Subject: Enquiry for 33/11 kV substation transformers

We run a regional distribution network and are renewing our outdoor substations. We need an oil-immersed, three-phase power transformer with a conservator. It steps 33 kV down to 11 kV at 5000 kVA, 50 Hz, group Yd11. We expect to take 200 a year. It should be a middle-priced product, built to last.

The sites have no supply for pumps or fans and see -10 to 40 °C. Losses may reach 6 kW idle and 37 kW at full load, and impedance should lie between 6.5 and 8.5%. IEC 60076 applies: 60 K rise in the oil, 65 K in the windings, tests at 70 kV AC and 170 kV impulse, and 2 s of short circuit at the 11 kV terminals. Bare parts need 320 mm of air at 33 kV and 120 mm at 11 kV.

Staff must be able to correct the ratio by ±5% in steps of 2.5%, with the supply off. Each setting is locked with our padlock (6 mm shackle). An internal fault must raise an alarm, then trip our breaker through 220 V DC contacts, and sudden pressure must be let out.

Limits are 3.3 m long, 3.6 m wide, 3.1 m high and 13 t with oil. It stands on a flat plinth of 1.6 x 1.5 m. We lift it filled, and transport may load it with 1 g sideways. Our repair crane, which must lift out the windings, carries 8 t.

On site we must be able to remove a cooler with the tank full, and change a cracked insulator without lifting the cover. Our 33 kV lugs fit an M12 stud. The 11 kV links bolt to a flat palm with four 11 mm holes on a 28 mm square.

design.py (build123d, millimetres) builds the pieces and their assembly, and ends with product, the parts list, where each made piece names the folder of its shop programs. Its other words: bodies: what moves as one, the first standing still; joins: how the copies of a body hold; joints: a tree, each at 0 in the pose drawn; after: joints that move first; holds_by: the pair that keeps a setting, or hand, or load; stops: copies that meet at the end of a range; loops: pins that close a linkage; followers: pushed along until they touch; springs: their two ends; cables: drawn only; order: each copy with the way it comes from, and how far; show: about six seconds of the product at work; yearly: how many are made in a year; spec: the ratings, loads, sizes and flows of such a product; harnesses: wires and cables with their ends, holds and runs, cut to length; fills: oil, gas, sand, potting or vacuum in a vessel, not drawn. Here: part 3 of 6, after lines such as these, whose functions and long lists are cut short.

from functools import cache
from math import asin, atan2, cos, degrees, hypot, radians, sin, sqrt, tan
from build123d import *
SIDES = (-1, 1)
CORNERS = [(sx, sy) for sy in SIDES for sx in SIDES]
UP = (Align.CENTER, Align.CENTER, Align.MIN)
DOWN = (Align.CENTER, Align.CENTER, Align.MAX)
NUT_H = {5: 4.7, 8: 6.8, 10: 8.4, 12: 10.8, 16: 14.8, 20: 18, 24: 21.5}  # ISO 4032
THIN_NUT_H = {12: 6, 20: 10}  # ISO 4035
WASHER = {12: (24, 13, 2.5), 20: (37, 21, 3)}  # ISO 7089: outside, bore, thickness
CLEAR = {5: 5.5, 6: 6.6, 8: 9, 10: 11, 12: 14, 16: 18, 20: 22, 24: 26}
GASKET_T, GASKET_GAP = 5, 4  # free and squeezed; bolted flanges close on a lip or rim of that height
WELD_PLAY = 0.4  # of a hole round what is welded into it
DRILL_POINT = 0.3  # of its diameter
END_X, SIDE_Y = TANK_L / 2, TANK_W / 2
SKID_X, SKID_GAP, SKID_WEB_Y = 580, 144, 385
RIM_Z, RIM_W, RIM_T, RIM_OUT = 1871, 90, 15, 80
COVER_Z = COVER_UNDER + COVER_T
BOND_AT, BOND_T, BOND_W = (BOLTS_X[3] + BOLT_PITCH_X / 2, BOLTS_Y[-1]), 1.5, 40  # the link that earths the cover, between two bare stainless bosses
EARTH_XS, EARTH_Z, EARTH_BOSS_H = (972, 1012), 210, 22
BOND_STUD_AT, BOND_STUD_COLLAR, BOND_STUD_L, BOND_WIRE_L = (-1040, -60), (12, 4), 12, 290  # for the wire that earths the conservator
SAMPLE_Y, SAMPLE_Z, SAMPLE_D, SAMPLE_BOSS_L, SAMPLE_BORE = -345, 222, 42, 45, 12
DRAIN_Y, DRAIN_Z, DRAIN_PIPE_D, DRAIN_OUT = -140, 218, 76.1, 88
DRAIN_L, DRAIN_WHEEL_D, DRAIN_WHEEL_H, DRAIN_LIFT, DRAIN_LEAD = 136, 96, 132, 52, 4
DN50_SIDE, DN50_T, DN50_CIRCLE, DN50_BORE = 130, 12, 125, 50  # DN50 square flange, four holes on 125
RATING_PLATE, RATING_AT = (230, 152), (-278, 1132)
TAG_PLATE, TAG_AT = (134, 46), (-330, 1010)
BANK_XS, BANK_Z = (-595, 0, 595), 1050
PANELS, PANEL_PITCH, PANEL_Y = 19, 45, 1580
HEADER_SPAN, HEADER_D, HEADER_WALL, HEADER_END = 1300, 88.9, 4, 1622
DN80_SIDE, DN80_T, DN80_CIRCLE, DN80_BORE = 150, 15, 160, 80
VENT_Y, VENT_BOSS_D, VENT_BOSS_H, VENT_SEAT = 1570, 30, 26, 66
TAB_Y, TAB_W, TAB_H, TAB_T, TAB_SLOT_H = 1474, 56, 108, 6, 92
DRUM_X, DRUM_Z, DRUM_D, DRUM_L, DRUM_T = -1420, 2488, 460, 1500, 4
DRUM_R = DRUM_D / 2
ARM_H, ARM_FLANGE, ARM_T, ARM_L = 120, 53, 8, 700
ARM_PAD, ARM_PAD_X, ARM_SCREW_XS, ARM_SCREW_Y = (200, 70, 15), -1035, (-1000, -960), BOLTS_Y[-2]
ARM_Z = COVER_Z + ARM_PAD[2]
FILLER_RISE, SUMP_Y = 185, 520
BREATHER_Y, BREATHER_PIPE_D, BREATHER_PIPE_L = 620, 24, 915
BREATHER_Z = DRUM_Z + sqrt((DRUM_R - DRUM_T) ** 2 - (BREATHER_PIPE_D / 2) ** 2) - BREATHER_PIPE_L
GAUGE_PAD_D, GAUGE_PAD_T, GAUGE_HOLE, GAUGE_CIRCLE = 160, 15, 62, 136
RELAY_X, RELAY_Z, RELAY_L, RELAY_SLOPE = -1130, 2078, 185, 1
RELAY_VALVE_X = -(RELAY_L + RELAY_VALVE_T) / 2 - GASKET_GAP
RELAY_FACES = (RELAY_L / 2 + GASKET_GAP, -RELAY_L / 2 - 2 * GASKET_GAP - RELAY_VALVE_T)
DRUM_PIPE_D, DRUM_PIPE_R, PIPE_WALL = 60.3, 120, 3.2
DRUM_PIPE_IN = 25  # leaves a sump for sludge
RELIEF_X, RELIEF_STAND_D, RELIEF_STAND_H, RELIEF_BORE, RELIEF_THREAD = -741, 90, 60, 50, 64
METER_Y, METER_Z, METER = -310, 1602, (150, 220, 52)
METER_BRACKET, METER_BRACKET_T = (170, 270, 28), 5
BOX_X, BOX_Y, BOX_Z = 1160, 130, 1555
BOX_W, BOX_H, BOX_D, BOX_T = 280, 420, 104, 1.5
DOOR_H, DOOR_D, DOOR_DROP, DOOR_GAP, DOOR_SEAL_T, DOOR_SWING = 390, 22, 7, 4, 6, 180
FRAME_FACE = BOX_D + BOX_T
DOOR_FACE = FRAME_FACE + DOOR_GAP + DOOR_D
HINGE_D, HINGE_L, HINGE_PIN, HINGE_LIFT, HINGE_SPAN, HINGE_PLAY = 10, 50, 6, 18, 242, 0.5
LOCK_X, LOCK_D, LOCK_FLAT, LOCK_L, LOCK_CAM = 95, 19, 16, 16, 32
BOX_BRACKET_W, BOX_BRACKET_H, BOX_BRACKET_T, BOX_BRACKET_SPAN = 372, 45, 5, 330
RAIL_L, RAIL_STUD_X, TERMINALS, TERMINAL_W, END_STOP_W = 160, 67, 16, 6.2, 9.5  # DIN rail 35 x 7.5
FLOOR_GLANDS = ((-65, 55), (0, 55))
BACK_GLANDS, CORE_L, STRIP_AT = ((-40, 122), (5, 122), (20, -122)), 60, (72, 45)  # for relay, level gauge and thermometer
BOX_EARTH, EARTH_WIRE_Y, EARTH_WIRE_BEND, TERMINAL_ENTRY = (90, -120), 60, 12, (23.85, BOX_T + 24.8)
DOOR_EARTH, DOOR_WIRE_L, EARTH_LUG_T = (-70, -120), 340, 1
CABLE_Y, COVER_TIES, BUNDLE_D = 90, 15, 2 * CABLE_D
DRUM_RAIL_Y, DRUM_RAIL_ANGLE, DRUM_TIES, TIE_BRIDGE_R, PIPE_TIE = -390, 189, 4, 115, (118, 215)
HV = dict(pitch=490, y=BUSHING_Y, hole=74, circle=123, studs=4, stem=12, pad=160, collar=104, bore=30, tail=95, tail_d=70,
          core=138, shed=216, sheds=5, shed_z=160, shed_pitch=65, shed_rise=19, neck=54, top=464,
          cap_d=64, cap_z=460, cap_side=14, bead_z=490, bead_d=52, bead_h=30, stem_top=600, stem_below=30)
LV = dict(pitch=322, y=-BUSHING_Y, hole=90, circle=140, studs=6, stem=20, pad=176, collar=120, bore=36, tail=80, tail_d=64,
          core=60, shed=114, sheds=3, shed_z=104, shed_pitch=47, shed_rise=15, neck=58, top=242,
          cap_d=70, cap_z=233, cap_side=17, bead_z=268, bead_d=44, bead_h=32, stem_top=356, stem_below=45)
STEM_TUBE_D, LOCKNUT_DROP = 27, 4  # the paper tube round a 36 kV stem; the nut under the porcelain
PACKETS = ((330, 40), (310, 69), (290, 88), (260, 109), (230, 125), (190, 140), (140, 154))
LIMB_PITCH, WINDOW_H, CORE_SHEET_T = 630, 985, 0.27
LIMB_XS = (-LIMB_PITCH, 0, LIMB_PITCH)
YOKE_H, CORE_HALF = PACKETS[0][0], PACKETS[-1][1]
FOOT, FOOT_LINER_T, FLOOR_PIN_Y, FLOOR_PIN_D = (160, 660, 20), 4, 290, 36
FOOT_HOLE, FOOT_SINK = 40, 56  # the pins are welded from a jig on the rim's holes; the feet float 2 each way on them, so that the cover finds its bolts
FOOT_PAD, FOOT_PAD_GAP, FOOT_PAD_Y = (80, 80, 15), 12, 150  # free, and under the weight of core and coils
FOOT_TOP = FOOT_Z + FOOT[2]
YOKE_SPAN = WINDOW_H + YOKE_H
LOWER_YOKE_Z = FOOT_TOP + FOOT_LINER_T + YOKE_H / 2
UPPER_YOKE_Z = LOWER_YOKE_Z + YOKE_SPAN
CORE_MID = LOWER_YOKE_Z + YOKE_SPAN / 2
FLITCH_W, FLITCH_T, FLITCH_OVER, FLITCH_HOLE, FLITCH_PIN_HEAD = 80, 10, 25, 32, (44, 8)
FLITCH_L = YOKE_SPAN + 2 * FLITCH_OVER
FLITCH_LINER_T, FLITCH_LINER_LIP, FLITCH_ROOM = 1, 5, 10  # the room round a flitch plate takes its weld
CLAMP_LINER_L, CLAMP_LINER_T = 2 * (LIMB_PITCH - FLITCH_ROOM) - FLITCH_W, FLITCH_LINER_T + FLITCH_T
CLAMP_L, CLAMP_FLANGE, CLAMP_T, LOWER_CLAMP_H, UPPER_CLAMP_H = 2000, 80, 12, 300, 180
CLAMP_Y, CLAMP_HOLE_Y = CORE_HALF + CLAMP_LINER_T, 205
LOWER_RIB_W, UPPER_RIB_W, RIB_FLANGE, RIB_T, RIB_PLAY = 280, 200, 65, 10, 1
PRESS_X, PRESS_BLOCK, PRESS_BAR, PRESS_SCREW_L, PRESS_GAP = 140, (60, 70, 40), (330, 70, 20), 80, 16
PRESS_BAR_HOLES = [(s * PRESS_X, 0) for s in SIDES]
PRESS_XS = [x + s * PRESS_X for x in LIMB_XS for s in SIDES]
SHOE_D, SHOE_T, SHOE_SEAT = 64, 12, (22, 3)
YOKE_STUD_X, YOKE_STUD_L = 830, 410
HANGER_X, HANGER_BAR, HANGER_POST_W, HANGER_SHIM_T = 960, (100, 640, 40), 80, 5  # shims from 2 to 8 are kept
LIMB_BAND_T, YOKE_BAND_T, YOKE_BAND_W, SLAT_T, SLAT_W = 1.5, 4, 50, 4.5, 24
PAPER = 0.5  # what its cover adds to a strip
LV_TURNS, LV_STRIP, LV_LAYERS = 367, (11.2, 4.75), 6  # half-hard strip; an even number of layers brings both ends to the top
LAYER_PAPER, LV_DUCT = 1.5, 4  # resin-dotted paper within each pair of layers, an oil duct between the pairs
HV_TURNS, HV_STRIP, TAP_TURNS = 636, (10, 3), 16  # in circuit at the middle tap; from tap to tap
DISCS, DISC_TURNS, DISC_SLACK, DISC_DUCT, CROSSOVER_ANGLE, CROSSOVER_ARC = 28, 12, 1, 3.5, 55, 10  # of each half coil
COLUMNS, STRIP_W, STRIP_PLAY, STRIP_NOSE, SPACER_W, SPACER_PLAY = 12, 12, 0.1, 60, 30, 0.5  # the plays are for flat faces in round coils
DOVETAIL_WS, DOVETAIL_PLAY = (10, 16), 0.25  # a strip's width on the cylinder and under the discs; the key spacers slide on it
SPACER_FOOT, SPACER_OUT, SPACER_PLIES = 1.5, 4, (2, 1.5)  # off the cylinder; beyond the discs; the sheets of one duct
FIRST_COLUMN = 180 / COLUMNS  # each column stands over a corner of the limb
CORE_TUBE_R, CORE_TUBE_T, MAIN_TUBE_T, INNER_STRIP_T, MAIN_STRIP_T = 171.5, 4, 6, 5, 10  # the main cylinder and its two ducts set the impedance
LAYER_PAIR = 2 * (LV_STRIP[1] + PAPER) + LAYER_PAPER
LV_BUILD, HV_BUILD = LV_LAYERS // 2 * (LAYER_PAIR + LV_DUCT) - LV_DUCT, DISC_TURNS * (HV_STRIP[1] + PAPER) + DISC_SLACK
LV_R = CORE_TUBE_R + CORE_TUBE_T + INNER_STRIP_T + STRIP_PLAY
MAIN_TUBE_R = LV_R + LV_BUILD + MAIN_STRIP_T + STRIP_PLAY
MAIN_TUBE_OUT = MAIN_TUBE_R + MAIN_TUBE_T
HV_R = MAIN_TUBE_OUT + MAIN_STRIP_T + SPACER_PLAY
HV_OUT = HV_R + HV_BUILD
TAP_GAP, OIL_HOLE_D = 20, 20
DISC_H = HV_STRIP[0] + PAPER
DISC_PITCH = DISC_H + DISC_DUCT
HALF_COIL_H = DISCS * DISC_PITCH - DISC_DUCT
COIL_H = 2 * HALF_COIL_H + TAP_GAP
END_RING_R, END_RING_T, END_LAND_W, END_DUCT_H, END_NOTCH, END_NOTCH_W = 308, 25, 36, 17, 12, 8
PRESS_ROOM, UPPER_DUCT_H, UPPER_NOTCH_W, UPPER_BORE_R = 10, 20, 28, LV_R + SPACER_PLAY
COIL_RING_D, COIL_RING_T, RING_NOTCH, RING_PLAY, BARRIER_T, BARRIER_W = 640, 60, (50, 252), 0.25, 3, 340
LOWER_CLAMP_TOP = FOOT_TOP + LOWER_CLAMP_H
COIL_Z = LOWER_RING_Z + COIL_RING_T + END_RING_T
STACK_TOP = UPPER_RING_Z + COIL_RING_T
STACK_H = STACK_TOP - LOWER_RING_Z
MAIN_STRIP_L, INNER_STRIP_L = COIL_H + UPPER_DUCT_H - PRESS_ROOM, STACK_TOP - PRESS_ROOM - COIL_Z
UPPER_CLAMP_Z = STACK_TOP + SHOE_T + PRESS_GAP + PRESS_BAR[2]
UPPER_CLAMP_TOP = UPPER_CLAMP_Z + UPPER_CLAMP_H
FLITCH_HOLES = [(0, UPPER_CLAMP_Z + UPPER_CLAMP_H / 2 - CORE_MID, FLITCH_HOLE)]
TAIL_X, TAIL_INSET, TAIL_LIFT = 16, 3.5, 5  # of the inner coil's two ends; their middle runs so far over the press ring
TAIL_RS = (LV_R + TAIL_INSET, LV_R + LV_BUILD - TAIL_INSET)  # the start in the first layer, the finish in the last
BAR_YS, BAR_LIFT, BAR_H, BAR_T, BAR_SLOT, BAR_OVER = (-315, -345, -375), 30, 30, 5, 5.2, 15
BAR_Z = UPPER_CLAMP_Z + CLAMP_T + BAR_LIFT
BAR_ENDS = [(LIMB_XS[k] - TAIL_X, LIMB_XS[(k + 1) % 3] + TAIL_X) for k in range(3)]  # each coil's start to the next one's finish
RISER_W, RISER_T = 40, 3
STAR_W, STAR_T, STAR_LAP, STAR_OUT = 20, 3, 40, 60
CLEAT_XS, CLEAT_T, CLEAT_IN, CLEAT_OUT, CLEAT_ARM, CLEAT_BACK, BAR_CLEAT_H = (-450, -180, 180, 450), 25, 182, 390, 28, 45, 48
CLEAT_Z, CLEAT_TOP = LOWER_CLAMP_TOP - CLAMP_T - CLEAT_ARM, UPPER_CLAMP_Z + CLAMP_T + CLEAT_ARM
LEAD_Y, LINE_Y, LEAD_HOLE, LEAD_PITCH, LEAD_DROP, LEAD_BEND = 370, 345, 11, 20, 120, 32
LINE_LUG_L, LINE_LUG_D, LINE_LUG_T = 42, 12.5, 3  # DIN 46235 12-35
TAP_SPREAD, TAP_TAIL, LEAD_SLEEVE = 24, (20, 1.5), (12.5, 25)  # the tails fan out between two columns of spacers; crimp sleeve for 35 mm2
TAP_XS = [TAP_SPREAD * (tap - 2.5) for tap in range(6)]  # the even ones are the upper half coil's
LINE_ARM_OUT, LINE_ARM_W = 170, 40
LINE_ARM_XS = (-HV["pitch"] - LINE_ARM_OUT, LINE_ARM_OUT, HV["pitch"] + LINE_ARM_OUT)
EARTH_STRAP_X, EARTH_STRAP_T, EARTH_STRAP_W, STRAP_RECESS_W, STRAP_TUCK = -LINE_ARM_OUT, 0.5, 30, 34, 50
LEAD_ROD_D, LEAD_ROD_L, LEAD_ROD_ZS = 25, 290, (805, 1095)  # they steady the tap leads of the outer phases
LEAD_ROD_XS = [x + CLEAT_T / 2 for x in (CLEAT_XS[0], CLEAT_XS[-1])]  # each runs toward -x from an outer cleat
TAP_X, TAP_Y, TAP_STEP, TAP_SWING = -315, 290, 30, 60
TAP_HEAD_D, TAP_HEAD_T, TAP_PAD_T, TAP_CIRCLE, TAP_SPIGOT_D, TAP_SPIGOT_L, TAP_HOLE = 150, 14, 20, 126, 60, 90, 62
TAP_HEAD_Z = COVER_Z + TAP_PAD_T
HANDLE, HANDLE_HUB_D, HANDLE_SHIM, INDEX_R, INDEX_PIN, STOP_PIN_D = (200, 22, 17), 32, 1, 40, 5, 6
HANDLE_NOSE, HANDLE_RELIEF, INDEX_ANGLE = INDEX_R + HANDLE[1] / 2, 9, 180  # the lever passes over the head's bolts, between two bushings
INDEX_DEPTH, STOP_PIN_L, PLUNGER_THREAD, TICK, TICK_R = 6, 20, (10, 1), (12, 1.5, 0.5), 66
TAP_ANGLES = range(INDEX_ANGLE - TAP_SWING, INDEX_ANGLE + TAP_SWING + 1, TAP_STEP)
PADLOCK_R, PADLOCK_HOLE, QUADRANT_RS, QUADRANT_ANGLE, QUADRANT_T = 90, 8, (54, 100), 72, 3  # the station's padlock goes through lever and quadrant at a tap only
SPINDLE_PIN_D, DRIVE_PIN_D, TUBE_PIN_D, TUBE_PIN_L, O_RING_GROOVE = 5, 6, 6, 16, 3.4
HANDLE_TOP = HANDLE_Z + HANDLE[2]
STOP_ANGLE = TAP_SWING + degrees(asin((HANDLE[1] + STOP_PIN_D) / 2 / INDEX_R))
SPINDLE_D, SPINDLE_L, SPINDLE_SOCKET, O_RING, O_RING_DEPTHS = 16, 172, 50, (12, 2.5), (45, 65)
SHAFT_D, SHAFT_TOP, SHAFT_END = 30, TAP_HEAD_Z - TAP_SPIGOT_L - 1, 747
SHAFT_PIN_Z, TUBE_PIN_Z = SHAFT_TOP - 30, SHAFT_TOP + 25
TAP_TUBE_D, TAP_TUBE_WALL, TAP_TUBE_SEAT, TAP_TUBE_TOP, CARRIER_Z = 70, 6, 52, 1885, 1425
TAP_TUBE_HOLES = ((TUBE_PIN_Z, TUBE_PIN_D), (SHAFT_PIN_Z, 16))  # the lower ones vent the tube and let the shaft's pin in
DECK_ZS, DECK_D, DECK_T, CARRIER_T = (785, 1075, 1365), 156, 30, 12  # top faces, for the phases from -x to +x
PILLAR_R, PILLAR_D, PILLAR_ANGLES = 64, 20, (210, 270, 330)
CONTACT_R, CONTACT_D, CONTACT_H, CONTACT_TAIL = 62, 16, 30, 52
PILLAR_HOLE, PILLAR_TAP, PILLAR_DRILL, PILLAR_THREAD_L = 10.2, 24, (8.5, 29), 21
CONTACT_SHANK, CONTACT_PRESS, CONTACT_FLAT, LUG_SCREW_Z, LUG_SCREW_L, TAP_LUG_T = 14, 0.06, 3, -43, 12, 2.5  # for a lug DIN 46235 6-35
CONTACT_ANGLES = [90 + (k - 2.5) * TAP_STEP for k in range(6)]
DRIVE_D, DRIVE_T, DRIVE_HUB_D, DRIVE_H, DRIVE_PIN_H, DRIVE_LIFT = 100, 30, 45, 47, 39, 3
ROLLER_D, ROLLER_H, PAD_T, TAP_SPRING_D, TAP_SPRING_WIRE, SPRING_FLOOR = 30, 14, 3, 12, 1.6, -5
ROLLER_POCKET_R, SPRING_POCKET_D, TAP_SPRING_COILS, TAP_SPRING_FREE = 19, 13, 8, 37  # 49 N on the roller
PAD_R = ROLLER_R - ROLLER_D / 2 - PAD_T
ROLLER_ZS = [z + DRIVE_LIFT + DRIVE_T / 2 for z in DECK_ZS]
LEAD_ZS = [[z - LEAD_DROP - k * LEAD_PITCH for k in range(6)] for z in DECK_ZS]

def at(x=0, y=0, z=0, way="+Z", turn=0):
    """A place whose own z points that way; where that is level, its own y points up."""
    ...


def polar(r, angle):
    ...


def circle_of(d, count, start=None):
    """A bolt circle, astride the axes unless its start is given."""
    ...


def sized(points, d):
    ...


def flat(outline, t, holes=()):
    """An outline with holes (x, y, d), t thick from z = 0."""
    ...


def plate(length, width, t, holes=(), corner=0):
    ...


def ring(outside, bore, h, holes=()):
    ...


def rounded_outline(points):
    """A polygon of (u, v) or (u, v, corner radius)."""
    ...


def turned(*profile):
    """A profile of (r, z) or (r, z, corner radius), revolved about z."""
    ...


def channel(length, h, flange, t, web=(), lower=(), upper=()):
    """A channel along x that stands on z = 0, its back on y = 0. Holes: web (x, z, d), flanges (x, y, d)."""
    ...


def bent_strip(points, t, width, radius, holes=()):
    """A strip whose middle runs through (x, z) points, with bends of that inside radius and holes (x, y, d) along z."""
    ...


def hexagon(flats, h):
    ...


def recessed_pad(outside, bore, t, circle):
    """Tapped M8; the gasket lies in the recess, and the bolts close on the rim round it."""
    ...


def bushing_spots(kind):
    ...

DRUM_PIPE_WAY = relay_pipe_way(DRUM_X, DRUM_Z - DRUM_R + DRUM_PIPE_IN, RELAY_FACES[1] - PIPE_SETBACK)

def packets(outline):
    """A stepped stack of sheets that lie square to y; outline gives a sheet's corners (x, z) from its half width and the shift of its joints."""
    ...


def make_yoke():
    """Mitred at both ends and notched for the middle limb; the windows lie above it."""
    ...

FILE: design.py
def make_upper_yoke():
    """The earth strap is tucked in under its outer packet, and the clamps pinch it there."""
    with BuildPart() as yoke:
        add(make_yoke())
        with Locations((EARTH_STRAP_X, PACKETS[-2][1] + EARTH_STRAP_T / 2, -PACKETS[-1][0] / 2)):  # where the sheets part
            Box(EARTH_STRAP_W, EARTH_STRAP_T, STRAP_TUCK, align=UP, mode=Mode.SUBTRACT)
    return yoke.part


def make_outer_limb():
    h = YOKE_SPAN / 2
    return packets(lambda w, s: [(w, s - h - w), (w, h + w - s), (-w, h - w - s), (-w, s + w - h)])


def make_middle_limb():
    h = YOKE_SPAN / 2
    return packets(lambda w, s: [(0, s - h), (w, s + w - h), (w, h - w - s), (0, h - s), (-w, h - w - s), (-w, s + w - h)])


def taut(points):
    """The corners that a tape touches when it is drawn tight round the points."""
    corners = []
    for run in (sorted(points), sorted(points, reverse=True)):
        side = []
        for point in map(Vector, run):
            while len(side) > 1 and (side[-1] - side[-2]).cross(point - side[-1]).Z <= 0:
                side.pop()
            side.append(point)
        corners += side[:-1]
    return corners


def core_band(edges, t, width):
    """Glass tape wound about z, round the core's section and the edges (x, y) of the steel on both its faces."""
    steps = [(s * w / 2, half) for w, half in PACKETS for s in SIDES]
    corners = taut([(x, s * y) for x, y in steps + edges for s in SIDES])
    with BuildPart() as band:
        with BuildSketch():
            Polygon(*corners, align=None)
            offset(amount=t, kind=Kind.INTERSECTION)
            Polygon(*corners, align=None, mode=Mode.SUBTRACT)
        extrude(amount=width / 2, both=True)
    return band.part


def make_limb_band():
    return core_band([(s * FLITCH_W / 2, CLAMP_Y) for s in SIDES], LIMB_BAND_T, STACK_H)


def make_lower_yoke_band():
    return core_band([(z - LOWER_YOKE_Z, CLAMP_Y + CLAMP_FLANGE) for z in (FOOT_TOP, LOWER_CLAMP_TOP)], YOKE_BAND_T, YOKE_BAND_W)


def make_upper_yoke_band():
    return core_band([(z - UPPER_YOKE_Z, CLAMP_Y + CLAMP_FLANGE) for z in (UPPER_CLAMP_Z, UPPER_CLAMP_TOP)], YOKE_BAND_T, YOKE_BAND_W)


def make_limb_slat():
    return plate(SLAT_T, SLAT_W, STACK_H)


def make_flitch_plate():
    return plate(FLITCH_W, FLITCH_L, FLITCH_T, FLITCH_HOLES, corner=10)


def make_flitch_liner():
    return plate(FLITCH_W + 2 * FLITCH_LINER_LIP, FLITCH_L + 2 * FLITCH_LINER_LIP, FLITCH_LINER_T)


def make_flitch_pin():
    """Its head is welded to the rib; the shank passes through rib and clamp into the flitch plate."""
    r, tip, (head, h) = (FLITCH_HOLE - WELD_PLAY) / 2, 0.5 - RIB_T - CLAMP_T - FLITCH_T, FLITCH_PIN_HEAD
    return turned((0, tip), (r - 1, tip), (r, tip + 1), (r, 0), (head / 2, 0), (head / 2, h), (0, h))


def flange_spots(xs):
    return [(x, CLAMP_HOLE_Y - CLAMP_Y) for x in xs]


def flange_holes(x, bolt):
    return sized(flange_spots((-x, x)), CLEAR[bolt])


def yoke_stud_holes(z):
    return [(s * YOKE_STUD_X, z, CLEAR[24]) for s in SIDES]


LOWER_CLAMP_HOLES = dict(web=yoke_stud_holes(LOWER_YOKE_Z - FOOT_TOP), lower=flange_holes(LIMB_PITCH, 16), upper=[])
LOWER_CLAMP_THREADS = dict(upper=sized(flange_spots(CLEAT_XS), 10))
UPPER_CLAMP_HOLES = dict(web=yoke_stud_holes(UPPER_YOKE_Z - UPPER_CLAMP_Z) + [(x, UPPER_CLAMP_H / 2, FLITCH_HOLE) for x in LIMB_XS],
                         lower=sized(flange_spots(PRESS_XS), CLEAR[20]), upper=flange_holes(HANGER_X, 24))
UPPER_CLAMP_THREADS = dict(lower=sized(flange_spots(CLEAT_XS), 10), upper=sized(flange_spots(LINE_ARM_XS), 10))
UPPER_RIB_HOLES = [(0, UPPER_RIB_W / 2, FLITCH_HOLE)]


def yoke_clamp(h, holes, threads):
    return channel(CLAMP_L, h, CLAMP_FLANGE, CLAMP_T, **{side: holes[side] + threads.get(side, []) for side in holes})


def make_lower_clamp():
    return yoke_clamp(LOWER_CLAMP_H, LOWER_CLAMP_HOLES, LOWER_CLAMP_THREADS)


def make_upper_clamp():
    return yoke_clamp(UPPER_CLAMP_H, UPPER_CLAMP_HOLES, UPPER_CLAMP_THREADS)


def clamp_rib(clamp_h, width, holes=()):
    """A short channel that stands in a clamp, back to web; its legs prop the flange that carries the coils."""
    return channel(clamp_h - 2 * CLAMP_T - RIB_PLAY, width, RIB_FLANGE, RIB_T, holes)


def make_lower_rib():
    return clamp_rib(LOWER_CLAMP_H, LOWER_RIB_W)


def make_upper_rib():
    return clamp_rib(UPPER_CLAMP_H, UPPER_RIB_W, UPPER_RIB_HOLES)


def make_press_bar():
    return plate(*PRESS_BAR, sized(PRESS_BAR_HOLES, 20))


def make_press_shoe():
    """The screw's tip turns in its seat."""
    r, seat, floor = SHOE_D / 2, SHOE_SEAT[0] / 2, SHOE_T - SHOE_SEAT[1]
    return turned((0, 0), (r, 0), (r, SHOE_T, 4), (seat, SHOE_T), (seat, floor), (0, floor))


def flitch_notch():
    """Room for the middle flitch plate's end, about the middle of a yoke."""
    with BuildSketch() as notch:
        with Locations((0, FLITCH_OVER + FLITCH_ROOM)):
            RectangleRounded(FLITCH_W + 2 * FLITCH_ROOM, PACKETS[-1][0], FLITCH_ROOM, align=(Align.CENTER, Align.MAX))
    return notch.sketch


def make_clamp_liner():
    """A step block: it lies on the yoke's outer packet at z = 0; its ledge keeps the yoke on the limbs and is eased for the earth strap."""
    (outer, half), (inner, _) = [(width / 2, half) for width, half in PACKETS[-2:]]
    ledge = half - CORE_HALF
    with BuildPart() as liner:
        with BuildSketch(Plane.YZ):
            Polygon((-inner, 0), (inner, 0), (inner, ledge), (outer, ledge), (outer, CLAMP_LINER_T), (-inner, CLAMP_LINER_T), align=None)
        extrude(amount=CLAMP_LINER_L / 2, both=True)
        extrude(flitch_notch(), amount=CLAMP_LINER_T, mode=Mode.SUBTRACT)
        with Locations((EARTH_STRAP_X, 0, ledge)):
            Box(STRAP_RECESS_W, 2 * outer, EARTH_STRAP_T, align=UP, mode=Mode.SUBTRACT)
    return liner.part


def make_core_foot():
    """Countersunk from below, to find a floor pin and to clear its weld."""
    with BuildPart() as foot:
        add(plate(*FOOT, [(0, s * CLAMP_HOLE_Y, 16) for s in SIDES], corner=10))
        with Locations(*[at(0, s * FLOOR_PIN_Y, way="-Z") for s in SIDES]):
            CounterSinkHole(FOOT_HOLE / 2, FOOT_SINK / 2, counter_sink_angle=90)
    return foot.part


def make_foot_pad():
    return plate(*FOOT_PAD, corner=5)


def make_foot_liner():
    return plate(FOOT[0], 2 * CORE_HALF, FOOT_LINER_T)


def make_core_earth_strap():
    """From its bolt on the clamp, over the liner, and down between the yoke's two outer packets."""
    middle, (width, half) = EARTH_STRAP_T / 2, PACKETS[-2]
    edge, reach, top = CLAMP_HOLE_Y - CLAMP_Y - 4, CLAMP_HOLE_Y - half - middle, UPPER_YOKE_Z + width / 2 - UPPER_CLAMP_TOP + 3
    tip = UPPER_YOKE_Z + PACKETS[-1][0] / 2 - STRAP_TUCK - UPPER_CLAMP_TOP
    return bent_strip([(-12, middle), (edge, middle), (edge, top), (reach, top), (reach, tip)], EARTH_STRAP_T, EARTH_STRAP_W, 2, [(0, 0, CLEAR[10])])


# ======== Coils and their insulation
# Tails and sleeves are drawn without the crepe paper that they are taped with
def sleeve(r, build, h):
    return ring(2 * (r + build), 2 * r, h)


def lv_tail(r, bar):
    """An end of the strip, bent up on edge at radius r: through the rings' notch, along +x over the press ring, and up the face of that delta bar."""
    width, t = LV_STRIP
    over, out = STACK_TOP + TAIL_LIFT - COIL_Z, -BAR_YS[bar] - (BAR_T + t) / 2
    return bent_strip([(r, COIL_H), (r, over), (out, over), (out, BAR_Z + BAR_H - COIL_Z)], t, width, 2 * t)


def make_lv_coil(k):
    """Three bonded pairs of layers on the k-th limb; the strip runs on without a joint to two of the delta bars."""
    with BuildPart() as coil:  # the layer paper, the ducts' strips and the spacers of LV_GAP are wound in, and drawn in one with it
        add(sleeve(LV_R, LV_BUILD, COIL_H))
        for pair in range(1, LV_LAYERS // 2):
            r = LV_R + pair * (LAYER_PAIR + LV_DUCT)
            with BuildSketch():
                Circle(r)
                Circle(r - LV_DUCT, mode=Mode.SUBTRACT)
                with PolarLocations(r, COLUMNS, FIRST_COLUMN):
                    Rectangle(LAYER_PAIR, STRIP_W, mode=Mode.SUBTRACT)
            extrude(amount=COIL_H, mode=Mode.SUBTRACT)
        for s, r, bar in zip(SIDES, TAIL_RS, (k, k - 1)):
            with Locations(at(s * TAIL_X, turn=-90)):
                add(lv_tail(r, bar))
    return coil.part


def dovetail(play=0):
    """The section of a strip whose narrow side lies on the main cylinder at x = 0."""
    foot, head = (width / 2 + play for width in DOVETAIL_WS)
    return [(0, -foot), (MAIN_STRIP_T + play, -head), (MAIN_STRIP_T + play, head), (0, foot)]


def make_dovetail_strip():
    return flat(rounded_outline(dovetail()), MAIN_STRIP_L)


def make_key_spacer(t):
    """Punched pressboard; its ears hook behind a dovetail strip, and it slides along that with the discs."""
    with BuildPart() as spacer:
        with BuildSketch():
            with Locations((SPACER_FOOT, 0)):
                Rectangle(HV_OUT + SPACER_OUT - MAIN_TUBE_OUT - SPACER_FOOT, SPACER_W, align=(Align.MIN, Align.CENTER))
            Polygon(*dovetail(DOVETAIL_PLAY), align=None, mode=Mode.SUBTRACT)
        extrude(amount=t)
    return spacer.part


def tap_turn(turns):
    """Where the strip is after so many turns from the gap: the disc from the gap and the turn from the inside, both counted from 0."""
    disc, turn = divmod(turns - 1, DISC_TURNS)
    return disc, turn if disc % 2 else DISC_TURNS - 1 - turn


def end_tail(reach):
    """The strip's own end, bent out of a disc's outer turn along +x, with the sleeve that a lead is crimped in."""
    with BuildPart() as tail:
        with Locations((reach, 0)):
            Box(reach - HV_OUT + HV_STRIP[1], HV_STRIP[1], HV_STRIP[0], align=(Align.MAX, Align.CENTER, Align.CENTER))
            Cylinder(LEAD_SLEEVE[0] / 2, LEAD_SLEEVE[1])
    return tail.part


def tap_tail(turn, reach, side):
    """A flat strip, brazed to that turn as its disc is wound; it is folded into the duct on that side and runs out along +x to a sleeve."""
    (width, t), r, duct = TAP_TAIL, HV_R + (turn + 0.5) * (HV_STRIP[1] + PAPER), side * DISC_PITCH / 2
    with BuildPart() as tail:
        add(bent_strip([(r, -side * HV_STRIP[0] / 2), (r, duct), (reach, duct)], t, width, t))
        with Locations((reach, 0, duct)):
            Cylinder(LEAD_SLEEVE[0] / 2, LEAD_SLEEVE[1])
    return tail.part


def tap_height(tap):
    """Of a tap's tail over the middle of the coil: the first leaves its disc, the others the duct beyond theirs."""
    discs = tap_turn(tap // 2 * TAP_TURNS)[0] + 0.5 if tap > 1 else 0
    return ((TAP_GAP + DISC_H) / 2 + discs * DISC_PITCH) * (-1 if tap % 2 else 1)


def hv_tails(side):
    """A half coil's three tap tails, and its far end: the line's tail at the rear, or the star's at the front."""
    (width, t), (first, last), tails = HV_STRIP, (DISC_H / 2, HALF_COIL_H - DISC_H / 2)[::side], []
    for step, x in enumerate(TAP_XS[side < 0::2]):
        reach, angle = hypot(x, LEAD_Y), degrees(atan2(LEAD_Y, x))
        if step:
            disc, turn = tap_turn(step * TAP_TURNS)
            tails.append(at(z=first + side * disc * DISC_PITCH, turn=angle) * tap_tail(turn, reach, side))
        else:
            tails.append(at(z=first, turn=angle) * end_tail(reach))
    if side > 0:
        return [*tails, at(z=last, turn=90) * end_tail(LINE_Y)]
    out = HV_OUT + STAR_OUT - t / 2
    return [*tails, at(z=last, way="-Y") * bent_strip([(0, HV_OUT - t), (0, out), (STAR_LAP, out)], t, width, 2 * t)]


def make_hv_half_coil(side):
    """The half over (1) or under (-1) the gap: continuous discs with an oil duct between each two; the strip crosses over at the inside and the outside in turn."""
    t, ducts = HV_STRIP[1] + PAPER, [k * DISC_PITCH + DISC_H for k in range(DISCS - 1)]
    with BuildPart() as coil:
        with BuildSketch(Plane.XZ):
            with Locations(*[(HV_R, k * DISC_PITCH) for k in range(DISCS)]):
                Rectangle(HV_BUILD, DISC_H, align=Align.MIN)
        revolve(axis=Axis.Z)
        with BuildSketch(Plane.XZ.rotated((0, 0, CROSSOVER_ANGLE))):
            with Locations(*[(HV_OUT - t if k % 2 else HV_R, z) for k, z in enumerate(ducts)]):
                Rectangle(t, DISC_DUCT, align=Align.MIN)
        revolve(axis=Axis.Z, revolution_arc=CROSSOVER_ARC)
        add(hv_tails(side))
        with Locations(*[(0, 0, z) for z in ducts]), PolarLocations(MAIN_TUBE_OUT, COLUMNS, FIRST_COLUMN):
            add(make_key_spacer(DISC_DUCT), clean=False)  # loose, and keyed on as the discs are wound; those of the ducts are drawn in one with the coil
    return coil.part


def make_core_cylinder():
    """Wrapped tight on the banded limb and its slats, so that the core backs the inner coil."""
    return sleeve(CORE_TUBE_R, CORE_TUBE_T, END_RING_T + INNER_STRIP_L)


def make_main_cylinder():
    return sleeve(MAIN_TUBE_R, MAIN_TUBE_T, END_NOTCH + MAIN_STRIP_L)


def make_duct_strip(t, length):
    """Planed to the gap that the coil leaves, and driven in nose first."""
    with BuildPart() as strip:
        with BuildSketch(Plane.XZ):
            Polygon((-t / 2, 0), (t / 2, t * tan(radians(STRIP_NOSE))), (t / 2, length), (-t / 2, length), align=None)
        extrude(amount=STRIP_W / 2, both=True)
    return strip.part


def oil_hole_spots():
    """One in each bay between the columns, but for the bay of the ring's notch."""
    return circle_of(2 * LV_R + LV_BUILD, COLUMNS, -90)[1:]


def notched_ring(outside, bore, t, across):
    """With oil holes, flats that far across, and a notch at -y for the inner coil's tails."""
    with BuildSketch() as outline:
        Circle(outside / 2)
        Rectangle(across, 2 * outside, mode=Mode.INTERSECT)
        Circle(bore / 2, mode=Mode.SUBTRACT)
        RectangleRounded(*RING_NOTCH, 10, align=(Align.CENTER, Align.MAX), mode=Mode.SUBTRACT)
    return flat(outline.sketch, t, sized(oil_hole_spots(), OIL_HOLE_D))


def end_ring(bore, duct, notch, notch_w):
    """Its lands bear on the coils at z = 0 and are notched round the main cylinder; the oil runs in the ducts between them."""
    with BuildPart() as end:
        with BuildSketch():
            with PolarLocations(END_RING_R, COLUMNS, FIRST_COLUMN):
                Rectangle(END_RING_R, END_LAND_W)
            Circle(END_RING_R, mode=Mode.INTERSECT)
            Circle(bore, mode=Mode.SUBTRACT)
        extrude(amount=-duct)
        with Locations((0, 0, -END_RING_T)):
            add(notched_ring(2 * END_RING_R, 2 * bore, END_RING_T - duct, LIMB_PITCH))
        with Locations((0, 0, -notch)):
            add(sleeve(MAIN_TUBE_R + (MAIN_TUBE_T - notch_w) / 2, notch_w, notch), mode=Mode.SUBTRACT)
    return end.part


def make_end_ring():
    """Coils, strips and main cylinder stand on it."""
    return end_ring(CORE_TUBE_R + CORE_TUBE_T + RING_PLAY, END_DUCT_H, END_NOTCH, END_NOTCH_W)


def make_upper_end_ring():
    return end_ring(UPPER_BORE_R, UPPER_DUCT_H, UPPER_DUCT_H, UPPER_NOTCH_W)


def make_press_ring(bore=CORE_TUBE_R + RING_PLAY):
    """Its flats hold the phase barriers."""
    return notched_ring(COIL_RING_D, 2 * bore, COIL_RING_T, LIMB_PITCH - BARRIER_T)


def make_upper_press_ring():
    """It slides on the inner duct strips and follows the coils down."""
    return make_press_ring(UPPER_BORE_R)


def make_press_block():
    return plate(*PRESS_BLOCK)


def make_phase_barrier():
    return plate(BARRIER_W, STACK_H, BARRIER_T)


# ======== Connections
def make_delta_bar(k):
    return plate(abs(BAR_ENDS[k][1] - BAR_ENDS[k][0]) + 2 * BAR_OVER, BAR_T, BAR_H)


def tail_nut_z(kind):
    """The face under the stem's locknut, which the lead is clamped to."""
    return COVER_Z - kind["tail"] - LOCKNUT_DROP - THIN_NUT_H[kind["stem"]]


def make_riser(k):
    """From the stem at the origin along +x, and down to its delta bar."""
    out = LV["y"] - BAR_YS[k] + (BAR_T + RISER_T) / 2
    return bent_strip([(-22, -RISER_T / 2), (out, -RISER_T / 2), (out, BAR_Z - tail_nut_z(LV))], RISER_T, RISER_W, RISER_T, [(0, 0, 21)])


def make_star_link():
    return plate(2 * LIMB_PITCH + STAR_LAP, STAR_W, STAR_T)


def make_line_lug():
    """The palm lies under z = 0 about the stem; the barrel, crimped solid on the lead, points along +x."""
    with BuildPart() as lug:
        with BuildSketch():
            SlotCenterPoint((6, 0), (0, 0), 22)
            Circle(6.5, mode=Mode.SUBTRACT)
        extrude(amount=-LINE_LUG_T)
        with Locations(at(LINE_LUG_L, 0, 0.5 - LINE_LUG_D / 2, "-X")):
            Cylinder(LINE_LUG_D / 2, 25, align=UP)
    return lug.part


def make_bar_cleat():
    """A comb that holds the delta bars apart; x is the distance from the tank's middle."""
    with BuildSketch() as outline:
        with Locations((CLEAT_IN, 0)):
            Rectangle(CLEAT_OUT - CLEAT_IN, BAR_CLEAT_H, align=(Align.MIN, Align.MIN))
        with Locations(*[(-y, BAR_LIFT) for y in BAR_YS]):
            Rectangle(BAR_SLOT, BAR_H, align=(Align.CENTER, Align.MIN), mode=Mode.SUBTRACT)
    return cleat(outline.sketch)

def make_lead_cleat():
    """A C whose arms reach into the clamps, with a hole for each tap lead."""
    h = CLEAT_TOP - CLEAT_Z
    back = CLEAT_OUT - CLEAT_BACK
    with BuildSketch() as outline:
        add(rounded_outline([(CLEAT_IN, 0), (CLEAT_OUT, 0), (CLEAT_OUT, h), (CLEAT_IN, h), (CLEAT_IN, h - CLEAT_ARM),
                             (back, h - CLEAT_ARM, 20), (back, CLEAT_ARM, 20), (CLEAT_IN, CLEAT_ARM)]))
        with Locations(*lead_hole_spots()):
            Circle(LEAD_HOLE / 2, mode=Mode.SUBTRACT)
        with Locations(*lead_rod_spots()):
            Circle(LEAD_ROD_D / 2, mode=Mode.SUBTRACT)
    return cleat(outline.sketch)


def lead_hole_spots():
    return [(LEAD_Y, z - CLEAT_Z) for levels in LEAD_ZS for z in levels]


def lead_rod_spots():
    return [(LEAD_Y, z - CLEAT_Z) for z in LEAD_ROD_ZS]


def lead_rod_stations():
    """From its end in the cleat: the first phase's tap leads rise through the first six, the last phase's fall through the last six."""
    return [LEAD_ROD_XS[0] - LIMB_XS[0] - TAP_XS[0] - k * TAP_SPREAD for k in range(8)]


def make_lead_rod():
    with BuildPart() as rod:
        Cylinder(LEAD_ROD_D / 2 - 0.05, LEAD_ROD_L, align=UP)
        with Locations(*[at(0, 0, z, "+Y") for z in lead_rod_stations()]):
            Hole(LEAD_HOLE / 2)
    return rod.part


def make_line_arm():
    """It holds a line lead off the upper clamp; x is the distance from the tank's middle."""
    with BuildSketch() as outline:
        with Locations((CLEAT_IN, 0)):
            Rectangle(LINE_Y + LINE_ARM_W / 2 - CLEAT_IN, LINE_ARM_W, align=(Align.MIN, Align.CENTER))
    return flat(outline.sketch, CLEAT_T, [(CLAMP_HOLE_Y, 0, CLEAR[10]), (LINE_Y, 0, LEAD_HOLE)])


def cleat(outline):
    with BuildPart() as part:
        extrude(outline, amount=CLEAT_T / 2, both=True)
        with Locations(at(CLAMP_HOLE_Y, way="+Y")):
            Hole(CLEAR[10] / 2)
    return part.part


# ======== Tap changer
def make_tap_pad():
    return recessed_pad(TAP_HEAD_D, TAP_HOLE, TAP_PAD_T, TAP_CIRCLE)


def stop_pin_spots():
    return [polar(INDEX_R, INDEX_ANGLE + s * STOP_ANGLE) for s in SIDES]


def make_tap_head():
    """The spindle's bearing; its top face is the index plate, with a tick for each tap."""
    r, spigot, bore = TAP_HEAD_D / 2, TAP_SPIGOT_D / 2 - 0.05, SPINDLE_D / 2
    with BuildPart() as head:
        add(turned((bore, -TAP_SPIGOT_L), (spigot - 2, -TAP_SPIGOT_L), (spigot, 2 - TAP_SPIGOT_L), (spigot, 0), (r, 0), (r, TAP_HEAD_T),
                   (bore + 1, TAP_HEAD_T), (bore, TAP_HEAD_T - 3)))
        with Locations(*circle_of(TAP_CIRCLE, 4)):
            Hole(CLEAR[8] / 2)
        with Locations((0, 0, TAP_HEAD_T)):
            with Locations(*[polar(INDEX_R, angle) for angle in TAP_ANGLES]):
                Hole(INDEX_PIN / 2 + 0.05, INDEX_DEPTH)
            with Locations(*stop_pin_spots()):
                Hole(STOP_PIN_D / 2, STOP_PIN_L / 2)
        with BuildSketch(Plane.XY.offset(TAP_HEAD_T)):
            with PolarLocations(TICK_R, len(TAP_ANGLES), TAP_ANGLES[0], 2 * TAP_SWING, endpoint=True):
                SlotOverall(*TICK[:2])
        extrude(amount=-TICK[2], mode=Mode.SUBTRACT)
        with Locations(at(0, 0, TUBE_PIN_Z - TAP_HEAD_Z, "+X")):
            Hole(TUBE_PIN_D / 2)
    return head.part


def turned_spindle():
    """Down from its top face, with two O-ring grooves."""
    r = SPINDLE_D / 2 - 0.025
    with BuildPart() as spindle:
        Cylinder(r, SPINDLE_L, align=DOWN)
        chamfer(spindle.edges().filter_by(GeomType.CIRCLE), 1)
        with Locations(*[(0, 0, -depth - O_RING_GROOVE / 2) for depth in O_RING_DEPTHS]):
            add(ring(2 * SPINDLE_D, O_RING[0], O_RING_GROOVE), mode=Mode.SUBTRACT)
    return spindle.part


def make_tap_spindle():
    with BuildPart() as spindle:
        add(turned_spindle())
        with Locations(at(0, 0, -HANDLE[2] / 2, "+Y"), at(0, 0, SHAFT_PIN_Z - HANDLE_TOP, "+X")):
            Hole(SPINDLE_PIN_D / 2)
    return spindle.part


def make_o_ring(bore, cord):
    with BuildPart() as seal:
        Torus((bore + cord) / 2, cord / 2)
    return seal.part


def make_handle_shim():
    return ring(HANDLE_HUB_D - 2, SPINDLE_D + 0.2, HANDLE_SHIM)


def make_tap_handle():
    """The nose at +y carries the plunger and points at the tick; the lever lies opposite."""
    with BuildPart() as handle:
        with BuildSketch() as outline:
            with Locations((0, HANDLE_NOSE - HANDLE[0] / 2)):
                SlotOverall(*HANDLE[:2], rotation=90)
            Circle(HANDLE_HUB_D / 2)
            fillet(outline.vertices().filter_by(lambda v: 1 < abs(v.Y) < HANDLE_HUB_D / 2), 8)
        extrude(amount=HANDLE[2])
        with Locations((0, -HANDLE_NOSE)):
            Box(HANDLE_HUB_D, HANDLE[0], HANDLE_RELIEF, align=(Align.CENTER, Align.MAX, Align.MIN), mode=Mode.SUBTRACT)
        Hole(SPINDLE_D / 2)
        with Locations((0, INDEX_R)):
            Hole(PLUNGER_THREAD[0] / 2)
        with Locations((0, -PADLOCK_R)):
            Hole(PADLOCK_HOLE / 2)
        with Locations(at(0, 0, HANDLE[2] / 2, "+X")):
            Hole(SPINDLE_PIN_D / 2)
    return handle.part


def make_padlock_quadrant():
    """Under the lever, on two of the head's bolts, with a hole for each tap."""
    inner, outer = QUADRANT_RS
    with BuildSketch() as outline:
        Circle(outer)
        Circle(inner, mode=Mode.SUBTRACT)
        Polygon((0, 0), *[polar(2 * outer, k * QUADRANT_ANGLE) for k in (-1, 0, 1)], align=None, mode=Mode.INTERSECT)
        fillet(outline.vertices(), 5)
    bolts = [(x, y) for x, y in circle_of(TAP_CIRCLE, 4) if x > 0]
    return flat(outline.sketch, QUADRANT_T, sized(bolts, CLEAR[8]) + sized([polar(-PADLOCK_R, angle) for angle in TAP_ANGLES], PADLOCK_HOLE))


def make_index_plunger_body():
    with BuildPart() as body:
        Cylinder(5, 17, align=DOWN)
        add(hexagon(13, 6))
        Hole(INDEX_PIN / 2 + 0.03)
    return body.part


def make_index_plunger_pin():
    r = INDEX_PIN / 2
    return turned((0, -22), (r - 0.4, -22), (r, -21.6), (r, 6.3), (6.5, 6.3), (6.5, 14, 3), (10.5, 18, 2), (10.5, 26.3, 5), (0, 26.3))


def make_tap_shaft():
    top = SHAFT_TOP - SHAFT_END
    with BuildPart() as shaft:
        Cylinder(SHAFT_D / 2, top, align=UP)
        with Locations((0, 0, top)):
            Hole(SPINDLE_D / 2, SPINDLE_SOCKET)
        with Locations((0, 0, top - SPINDLE_SOCKET)):
            Cone(0, SPINDLE_D / 2, DRILL_POINT * SPINDLE_D, align=DOWN, mode=Mode.SUBTRACT)
        with Locations(at(0, 0, SHAFT_PIN_Z - SHAFT_END, "+X")):
            Hole(SPINDLE_PIN_D / 2)
        with Locations(*[at(0, 0, z + DRIVE_LIFT + DRIVE_PIN_H - SHAFT_END, "+X") for z in DECK_ZS]):
            Hole(DRIVE_PIN_D / 2)
        with Locations(*[at(0, SPRING_FLOOR, z - SHAFT_END, "+Y") for z in ROLLER_ZS]):
            Cylinder(SPRING_POCKET_D / 2, SHAFT_D, align=UP, mode=Mode.SUBTRACT)
    return shaft.part


def make_tap_tube():
    with BuildPart() as tube:
        add(ring(TAP_TUBE_D, TAP_TUBE_D - 2 * TAP_TUBE_WALL, TAP_TUBE_TOP - CARRIER_Z))
        with Locations((0, 0, TAP_TUBE_TOP - CARRIER_Z)):
            Hole(TAP_SPIGOT_D / 2, TAP_TUBE_SEAT)
        for z, d in TAP_TUBE_HOLES:
            with Locations(at(0, 0, z - CARRIER_Z, "+X")):
                Hole(d / 2)
    return tube.part


def pillar_spots():
    return [polar(PILLAR_R, a) for a in PILLAR_ANGLES]


def contact_spots():
    return [polar(CONTACT_R, a) for a in CONTACT_ANGLES]


def make_tap_carrier():
    return ring(DECK_D, TAP_TUBE_D + 0.1, CARRIER_T, sized(pillar_spots(), PILLAR_HOLE))


def make_tap_deck():
    return ring(DECK_D, SHAFT_D + 0.3, DECK_T, sized(pillar_spots(), PILLAR_HOLE) + sized(contact_spots(), CONTACT_SHANK))


def make_tap_pillar(length, stud):
    """An M10 stud on top, tapped M10 below."""
    r, top, (drill, depth) = PILLAR_D / 2, length + stud, PILLAR_DRILL
    return turned((5, 0), (r, 0), (r, length), (5, length), (5, top - 1), (4, top), (0, top),
                  (0, depth + DRILL_POINT * drill), (drill / 2, depth), (drill / 2, PILLAR_TAP), (5, PILLAR_TAP))


def contact_pin():
    """The roller bears on the head."""
    r, shank, tail = CONTACT_D / 2, (CONTACT_SHANK + CONTACT_PRESS) / 2, CONTACT_SHANK / 2 - 0.2
    return turned((0, -CONTACT_TAIL), (tail, -CONTACT_TAIL, 2), (tail, -DECK_T), (shank, 2 - DECK_T), (shank, 0), (r, 0), (r, CONTACT_H, 4), (0, CONTACT_H))


def make_tap_contact():
    """The lead's lug, crimped at the bench, is screwed M6 to the flat at +x."""
    with BuildPart() as contact:
        add(contact_pin())
        with Locations((CONTACT_FLAT, 0, -DECK_T - 1)):
            Box(CONTACT_D, CONTACT_D, CONTACT_TAIL, align=(Align.MIN, Align.CENTER, Align.MAX), mode=Mode.SUBTRACT)
        with Locations(at(0, 0, LUG_SCREW_Z, "+X")):
            Hole(3)
    return contact.part


def make_drive_plate():
    with BuildPart() as drive:
        Cylinder(DRIVE_D / 2, DRIVE_T, align=UP)
        Cylinder(DRIVE_HUB_D / 2, DRIVE_H, align=UP)
        Hole(SHAFT_D / 2 + 0.05)
        with Locations(at(0, 0, DRIVE_PIN_H, "+X")):
            Hole(DRIVE_PIN_D / 2)
        with Locations(at(0, 0, DRIVE_T / 2, "+Y")):  # the pad's bore and the roller's pocket
            Cylinder(ROLLER_H / 2, DRIVE_D, align=UP, mode=Mode.SUBTRACT)
            with Locations((0, 0, ROLLER_POCKET_R)):
                add(plate(ROLLER_D + 0.3, ROLLER_H + 0.3, DRIVE_D, corner=4.4), mode=Mode.SUBTRACT)
    return drive.part


def make_tap_roller():
    r, h = ROLLER_D / 2, ROLLER_H / 2
    return turned((0, -h), (r, -h, 4), (r, h, 4), (0, h))


def make_roller_pad():
    r = ROLLER_H / 2 - 0.1
    return turned((0, -15), (3.5, -15), (4, -14), (4, 0), (r, 0), (r, PAD_T), (0, PAD_T))


def make_tap_spring():
    return ring(TAP_SPRING_D, TAP_SPRING_D - 2 * TAP_SPRING_WIRE, PAD_R - SPRING_FLOOR)


# ======== Where the pieces stand
def copies(piece, places):
    return [place * piece for place in places]


def within(frames, *places):
    return [frame * place for frame in frames for place in places]


def spot(place, x=0, y=0, z=0):
    return [round(v, 3) for v in (place * Pos(x, y, z)).position]


def way_of(place, x=0, y=0, z=0):
    return [round(v, 5) for v in (place * Pos(x, y, z)).position - place.position]


HALVES = [at(), at(turn=180)]  # the front, and the rear as the front turned round
SKIDS = [at(s * SKID_X) for s in SIDES]
EARTHS = within(HALVES, *[at(x, -SIDE_Y, EARTH_Z, "-Y") for x in EARTH_XS])[:3]
BOND_BOSSES = [at(*BOND_AT, RIM_Z, "-Z"), at(*BOND_AT, COVER_Z)]
EARTH_SEATS = within(EARTHS[::2], at(z=EARTH_BOSS_H)) + within(BOND_BOSSES, at(z=EARTH_BOSS_H + BOND_T))
BANKS = within(HALVES, *[at(x, 0, BANK_Z, "-Y") for x in BANK_XS])  # their own z points away from the tank
HEADERS = within(BANKS, at(0, HEADER_SPAN / 2), at(0, -HEADER_SPAN / 2, turn=180))  # upper, lower
PANEL_SPOTS = within(BANKS, *[at(z=PANEL_Y - k * PANEL_PITCH) for k in reversed(range(PANELS))])
BRACES = within(HALVES, at(0, -TAB_Y - TAB_T, BANK_Z + HEADER_SPAN / 2 + TAB_SLOT_H, "-Y"))
DN80_BOLTS, DN50_BOLTS = circle_of(DN80_CIRCLE, 4), circle_of(DN50_CIRCLE, 4)
DRAIN = at(END_X + DRAIN_OUT + GASKET_GAP + DRAIN_L / 2, DRAIN_Y, DRAIN_Z)
DRAIN_ENDS = within([DRAIN], at(-DRAIN_L / 2, way="-X"), at(DRAIN_L / 2, way="+X"))
SAMPLE = at(END_X, SAMPLE_Y, SAMPLE_Z, "+X")
RATING, TAG = at(END_X, *RATING_AT, "+X"), at(END_X, *TAG_AT, "+X")
THERMOMETER = at(END_X + METER_BRACKET[2], METER_Y, METER_Z, "+X")
BOX = at(BOX_X, BOX_Y, BOX_Z, "+X")
BOX_EARS = within([BOX], *[at(0, s * BOX_BRACKET_SPAN / 2) for s in SIDES])
DOOR = BOX * at(0, -DOOR_DROP, DOOR_FACE)
LOCK = DOOR * at(LOCK_X)
HINGES = within([BOX], *[at(-(BOX_W + HINGE_D) / 2, s * HINGE_SPAN / 2 - DOOR_DROP, FRAME_FACE + DOOR_GAP / 2, way, turn)
                         for s, way, turn in ((-1, "+Y", 90), (1, "-Y", 0))])  # their pins face each other, so the door can't be lifted off
GLANDS = within([BOX], *[at(x, y, 0, "-Z") for x, y in BACK_GLANDS], *[at(x, -BOX_H / 2, z, "-Y") for x, z in FLOOR_GLANDS])
RAIL_STUDS = within([BOX], *[at(s * RAIL_STUD_X, 0, BOX_T) for s in SIDES])
BOX_STUD, DOOR_STUD = BOX * at(*BOX_EARTH, BOX_T), DOOR * at(*DOOR_EARTH, -BOX_T, "-Z")
TERMINAL_ROW = BOX * at(z=BOX_T + 2)
RELIEF = at(RELIEF_X, 0, COVER_Z + RELIEF_STAND_H + GASKET_GAP)
DRUM = at(DRUM_X, 0, DRUM_Z, "+Y")  # its own z is the product's y
END_PLATE = at(DRUM_X, -DRUM_L / 2, DRUM_Z, "-Y")
GAUGE = END_PLATE * at(z=GAUGE_PAD_T)
COVER_RAIL = at(0, CABLE_Y, COVER_Z, "-Y")
CABLE_SIDE = END_PLATE * at(turn=DRUM_RAIL_ANGLE) * at(way="-Y")  # its own x points from the drum's axis to the gauge's cable, its own y out of the end plate
DRUM_RAIL = CABLE_SIDE * at(DRUM_R, -DRUM_L / 2 - DRUM_RAIL_Y, turn=-90)
DRUM_PIPE = at(DRUM_X, 0, DRUM_Z - DRUM_R + DRUM_PIPE_IN)
PIPE_BEND = DRUM_PIPE * at(DRUM_PIPE_R, DRUM_PIPE_D / 2, DRUM_PIPE_WAY[1][2] + DRUM_PIPE_R * tan(radians(45 - RELAY_SLOPE / 2)), "-Y")
TIE_BRIDGES = [CABLE_SIDE * at(TIE_BRIDGE_R), PIPE_BEND * at(*polar(*PIPE_TIE), turn=PIPE_TIE[1] + 90) * Rot(-90, 0, 0)]
SUMP = at(DRUM_X, SUMP_Y, DRUM_Z - DRUM_R + DRUM_T, "-Z")
BREATHER = at(DRUM_X, BREATHER_Y, BREATHER_Z)
PLUG_SEATS = within(HEADERS, at(0, VENT_SEAT, VENT_Y, "+Y")) + [SUMP * at(z=VENT_BOSS_H), DRUM * at(0, FILLER_RISE, DRUM_L / 2 + VENT_BOSS_H)]
RELAY = at(RELAY_X, 0, RELAY_Z) * Rot(0, RELAY_SLOPE, 0)
RELAY_FLANGES = within([RELAY], at(RELAY_FACES[0], way="+X"), at(RELAY_FACES[1], way="-X"))
RELAY_VALVE = RELAY * at(RELAY_VALVE_X, way="+X", turn=-90)
BOND_STUDS = [at(*BOND_STUD_AT, COVER_Z), RELAY_FLANGES[1] * at(DN50_SIDE / 4, -DN50_SIDE / 2, DN50_T / 2, "-Y")]
ARM_SCREWS = [at(x, s * ARM_SCREW_Y, ARM_Z + ARM_T) for s in SIDES for x in ARM_SCREW_XS]
HV_BUSHINGS, LV_BUSHINGS = ([at(x, y, COVER_Z) for x, y in bushing_spots(kind)] for kind in (HV, LV))
CLAWS = [b * at(turn=360 * (k + 0.5) / kind["studs"]) * at(kind["circle"] / 2) for kind, row in ((HV, HV_BUSHINGS), (LV, LV_BUSHINGS)) for b in row for k in range(kind["studs"])]
HV_WASHER_Z, LV_WASHER_Z = (kind["bead_z"] + kind["bead_h"] for kind in (HV, LV))
HV_NUT_STEP = WASHER[12][2] + NUT_H[12]
LINE_LUGS = [at(x, y, tail_nut_z(HV), turn=180 if x < 0 else 0) for x, y in bushing_spots(HV)]
HV_LEAD_SEATS, LV_LEAD_SEATS = ([at(x, y, tail_nut_z(kind) - t, "-Z") for x, y in bushing_spots(kind)] for kind, t in ((HV, LINE_LUG_T), (LV, RISER_T)))
LINE_ARMS = [at(x, 0, UPPER_CLAMP_TOP, turn=90) for x in LINE_ARM_XS]
LIMBS = [at(x) for x in LIMB_XS]
COLUMN_SPOTS = within(LIMBS, *[at(turn=FIRST_COLUMN + 360 * k / COLUMNS) for k in range(COLUMNS)])
LOWER_CLAMPS, UPPER_CLAMPS = ([at(0, -CLAMP_Y, z, turn=180), at(0, CLAMP_Y, z)] for z in (FOOT_TOP, UPPER_CLAMP_Z))
FLITCHES = within(HALVES, *[at(x, -CORE_HALF, CORE_MID, "-Y") for x in LIMB_XS])
PRESS_SPOTS = within(HALVES, *[at(x, -CLAMP_HOLE_Y) for x in PRESS_XS])
YOKE_STUDS = [(s * YOKE_STUD_X, z) for z in (LOWER_YOKE_Z, UPPER_YOKE_Z) for s in SIDES]
HANGERS, FOOT_BOLTS = ([at(sx * x, sy * CLAMP_HOLE_Y) for sx, sy in CORNERS] for x in (HANGER_X, LIMB_PITCH))
